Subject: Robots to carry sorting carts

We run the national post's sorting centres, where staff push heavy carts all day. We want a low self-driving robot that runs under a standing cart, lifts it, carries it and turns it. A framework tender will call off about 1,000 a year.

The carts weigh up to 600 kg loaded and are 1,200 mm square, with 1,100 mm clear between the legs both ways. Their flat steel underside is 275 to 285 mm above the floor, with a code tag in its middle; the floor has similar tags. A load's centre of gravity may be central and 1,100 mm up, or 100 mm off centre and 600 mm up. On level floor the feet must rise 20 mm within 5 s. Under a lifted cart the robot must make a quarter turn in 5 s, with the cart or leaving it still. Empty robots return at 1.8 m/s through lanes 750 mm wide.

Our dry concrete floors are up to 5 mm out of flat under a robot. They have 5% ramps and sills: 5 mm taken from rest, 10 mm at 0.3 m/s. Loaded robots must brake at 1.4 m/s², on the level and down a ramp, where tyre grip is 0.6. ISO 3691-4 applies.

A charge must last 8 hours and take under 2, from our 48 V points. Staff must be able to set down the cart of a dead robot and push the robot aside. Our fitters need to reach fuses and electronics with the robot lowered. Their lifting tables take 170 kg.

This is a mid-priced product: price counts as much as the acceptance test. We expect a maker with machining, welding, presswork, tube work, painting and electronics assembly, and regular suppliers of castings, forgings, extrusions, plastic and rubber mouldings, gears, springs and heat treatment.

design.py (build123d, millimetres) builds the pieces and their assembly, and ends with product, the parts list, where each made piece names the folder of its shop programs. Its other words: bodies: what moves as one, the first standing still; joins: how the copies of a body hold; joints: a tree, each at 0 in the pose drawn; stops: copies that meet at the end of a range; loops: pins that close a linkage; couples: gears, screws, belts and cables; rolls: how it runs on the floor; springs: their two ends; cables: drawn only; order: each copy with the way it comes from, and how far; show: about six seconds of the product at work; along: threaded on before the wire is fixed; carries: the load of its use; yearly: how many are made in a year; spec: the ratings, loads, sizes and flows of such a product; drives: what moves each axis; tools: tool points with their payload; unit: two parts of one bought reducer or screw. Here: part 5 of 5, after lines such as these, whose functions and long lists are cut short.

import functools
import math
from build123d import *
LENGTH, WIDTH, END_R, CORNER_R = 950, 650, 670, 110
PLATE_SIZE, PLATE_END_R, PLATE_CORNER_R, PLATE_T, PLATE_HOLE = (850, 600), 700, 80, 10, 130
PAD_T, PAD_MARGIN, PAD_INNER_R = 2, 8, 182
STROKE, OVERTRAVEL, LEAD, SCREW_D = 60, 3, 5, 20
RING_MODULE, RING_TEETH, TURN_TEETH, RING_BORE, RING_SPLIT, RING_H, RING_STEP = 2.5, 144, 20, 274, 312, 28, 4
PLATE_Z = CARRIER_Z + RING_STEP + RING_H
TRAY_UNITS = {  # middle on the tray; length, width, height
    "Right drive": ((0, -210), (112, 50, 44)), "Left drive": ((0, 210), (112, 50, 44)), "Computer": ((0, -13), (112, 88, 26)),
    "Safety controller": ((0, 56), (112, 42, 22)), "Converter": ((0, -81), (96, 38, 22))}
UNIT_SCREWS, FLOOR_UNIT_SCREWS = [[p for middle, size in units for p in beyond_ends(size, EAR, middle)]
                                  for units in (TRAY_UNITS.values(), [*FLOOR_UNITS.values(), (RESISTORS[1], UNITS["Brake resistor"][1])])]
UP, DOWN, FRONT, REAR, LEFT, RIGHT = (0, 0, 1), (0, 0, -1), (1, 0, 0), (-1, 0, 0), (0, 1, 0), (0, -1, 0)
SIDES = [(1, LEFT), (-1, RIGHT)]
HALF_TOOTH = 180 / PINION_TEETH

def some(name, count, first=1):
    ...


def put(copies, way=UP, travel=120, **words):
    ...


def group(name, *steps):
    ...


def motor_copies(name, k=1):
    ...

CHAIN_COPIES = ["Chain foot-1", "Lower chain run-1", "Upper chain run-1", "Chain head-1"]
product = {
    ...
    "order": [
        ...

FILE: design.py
        group("lift",
              put("Lift base-1"), *[put([f"Screw bearing outer-{k}", f"Screw bearing inner-{k}"]) for k in (1, 2, 3)], put(some("Bearing cap", 3)), put(some("Bearing cap screw", 9)),
              put(some("Guide bush", 4)), put(some("Guide screw", 16)), put("Gear hub-1", DOWN), put(some("Gear hub screw", 4)), put(motor_copies("Lift")), put(some("Lift motor screw", 4), DOWN),
              put(CHAIN_COPIES, UP, 100), put(some("Chain screw", 2), DOWN),
              group("carrier", put("Carrier-1"), put("Grommet-1", UP, 20), put(["Ring dowel-1", "Diamond pin-1"]), put(some("Nut shim", 3), DOWN),
                    *[put([f"Ball screw-{k}", f"Ball nut-{k}"], DOWN) for k in (1, 2, 3)], put("Lift flag-1", DOWN, 150), put(some("Nut screw", 12), DOWN, 150), put(some("Stop washer", 3)), put(some("Stop screw", 3)),
                    put(motor_copies("Turn"), DOWN), put(some("Turn motor screw", 4)), put("Proximity switch-1"), put("Sensor nut-1"), put("Camera-1"), put(some("Camera screw", 4)),
                    put("Cable saddle-1", DOWN), put(some("Saddle screw", 2), DOWN)),
              group("limit switches", put("Sensor bracket-1"), put(some("Limit switch", 2), LEFT, 60), put(some("Limit nut", 2), LEFT, 60), put(some("Limit nut", 2, 3), RIGHT, 60)),
              put("@limit switches"), put(some("Sensor bracket screw", 2)),
              put("@carrier", UP, 200), put(some("Guide column", 4), DOWN, 200), put(some("Column screw", 4)), put(some("Chain head screw", 2)),
              put(some("Key", 4), (math.cos(math.radians(HALF_TOOTH)), math.sin(math.radians(HALF_TOOTH)), 0), 10),
              put(some("Lift pinion", 4), DOWN), put(some("Shaft washer", 4), DOWN), put([*some("Shaft screw", 3), "Lift pinion screw-1"], DOWN),
              group("central gear", put("Central gear-1"), put(["Gear bearing outer-1", "Gear bearing inner-1"], DOWN), put("Retainer-1", DOWN), put(some("Retainer screw", 4), DOWN)),
              put("@central gear", DOWN), put("Circlip-1", DOWN, 30), put("Gear guard-1", DOWN), put(some("Pan screw", 4), DOWN), put("Code reader-1", DOWN), put(some("Reader screw", 4), DOWN)),
        put("@lift", UP, 200), put(some("Base bolt", 4), UP, 220), put(some("Skirt half", 2)), put(some("Skirt screw", 6)),
        group("slewing ring", put(["Slewing ring outer-1", "Slewing ring inner-1"]), put(["Ring dowel-2", "Diamond pin-2"])),  # pressed with the outer ring on the anvil, so the balls take no force
        put("@slewing ring"), put(some("Ring bolt", 12)),
        put("Key-5", (math.cos(math.radians(180 / TURN_TEETH)), math.sin(math.radians(180 / TURN_TEETH)), 0), 8), put("Turn pinion-1"), put("Shaft washer-5"), put("Shaft screw-4"),
        group("tray", put("Tray-1"), put(some("Tray nut", len(UNIT_SCREWS)), DOWN), put(some("Standoff", 8), DOWN), put([f"{name}-1" for name in TRAY_UNITS]), put(some("Unit screw", len(UNIT_SCREWS))),
              put(["Power board-1", "Control board-1"]), put(some("Board screw", 8))),
        put("@tray", UP, 200), put(some("Tray screw", 4), UP, 200), put(some("Cover post", 4), UP, 200), put(some("Lamp spacer", 8), UP, 250),
        put(some("Lamp lens", 4), UP, 250), put(some("Lamp board", 4), UP, 250), put(some("Lamp screw", 8), UP, 250), put("Bumper-1", FRONT, 400), put("Bumper-2", REAR, 400),
        put("Battery-1", UP, 250), put(some("Battery screw", 4), UP, 250),
        # A cover rises 9 mm and slides off level, so it also comes off under the lowered plate.
        *[put(f"Cover-{k}", path=[[0, 0, 9], [s * 500, 0, 0]]) for k, s in ((1, 1), (2, -1))], put(some("Cover screw", 8)),
        group("plate", put("Top plate-1"), put("Home target-1", DOWN), put("Camera window-1"), put(some("Grip pad", 4))), put("@plate"), put(some("Plate screw", 8)),
        *[step for k, (_, way) in enumerate(SIDES, 1) for step in (put(f"Hub cap-{k}", way, 60), put(some("Hub cap screw", 3, 3 * k - 2), way, 60))],
    ],
    "show": [
        {"move": {"lift": -STROKE}, "seconds": 1}, {"light": True, "seconds": 0.3},
        {"move": {"sub-frame": 1.2, "roll": 60}, "seconds": 0.4}, {"move": {"sub-frame": 0, "roll": 120}, "seconds": 0.4},
        {"move": {"roll": 500}, "seconds": 1.2}, {"move": {"lift": 0}, "seconds": 1.2}, {"move": {"turntable": 180}, "seconds": 1.8}, {"move": {"roll": 0}, "seconds": 1.5},
    ],
    "spec": {"size": [LENGTH, WIDTH, PLATE_Z + PLATE_T + PAD_T + STROKE], "grams": 146000, "volts": 48, "run_hours": 8},
}
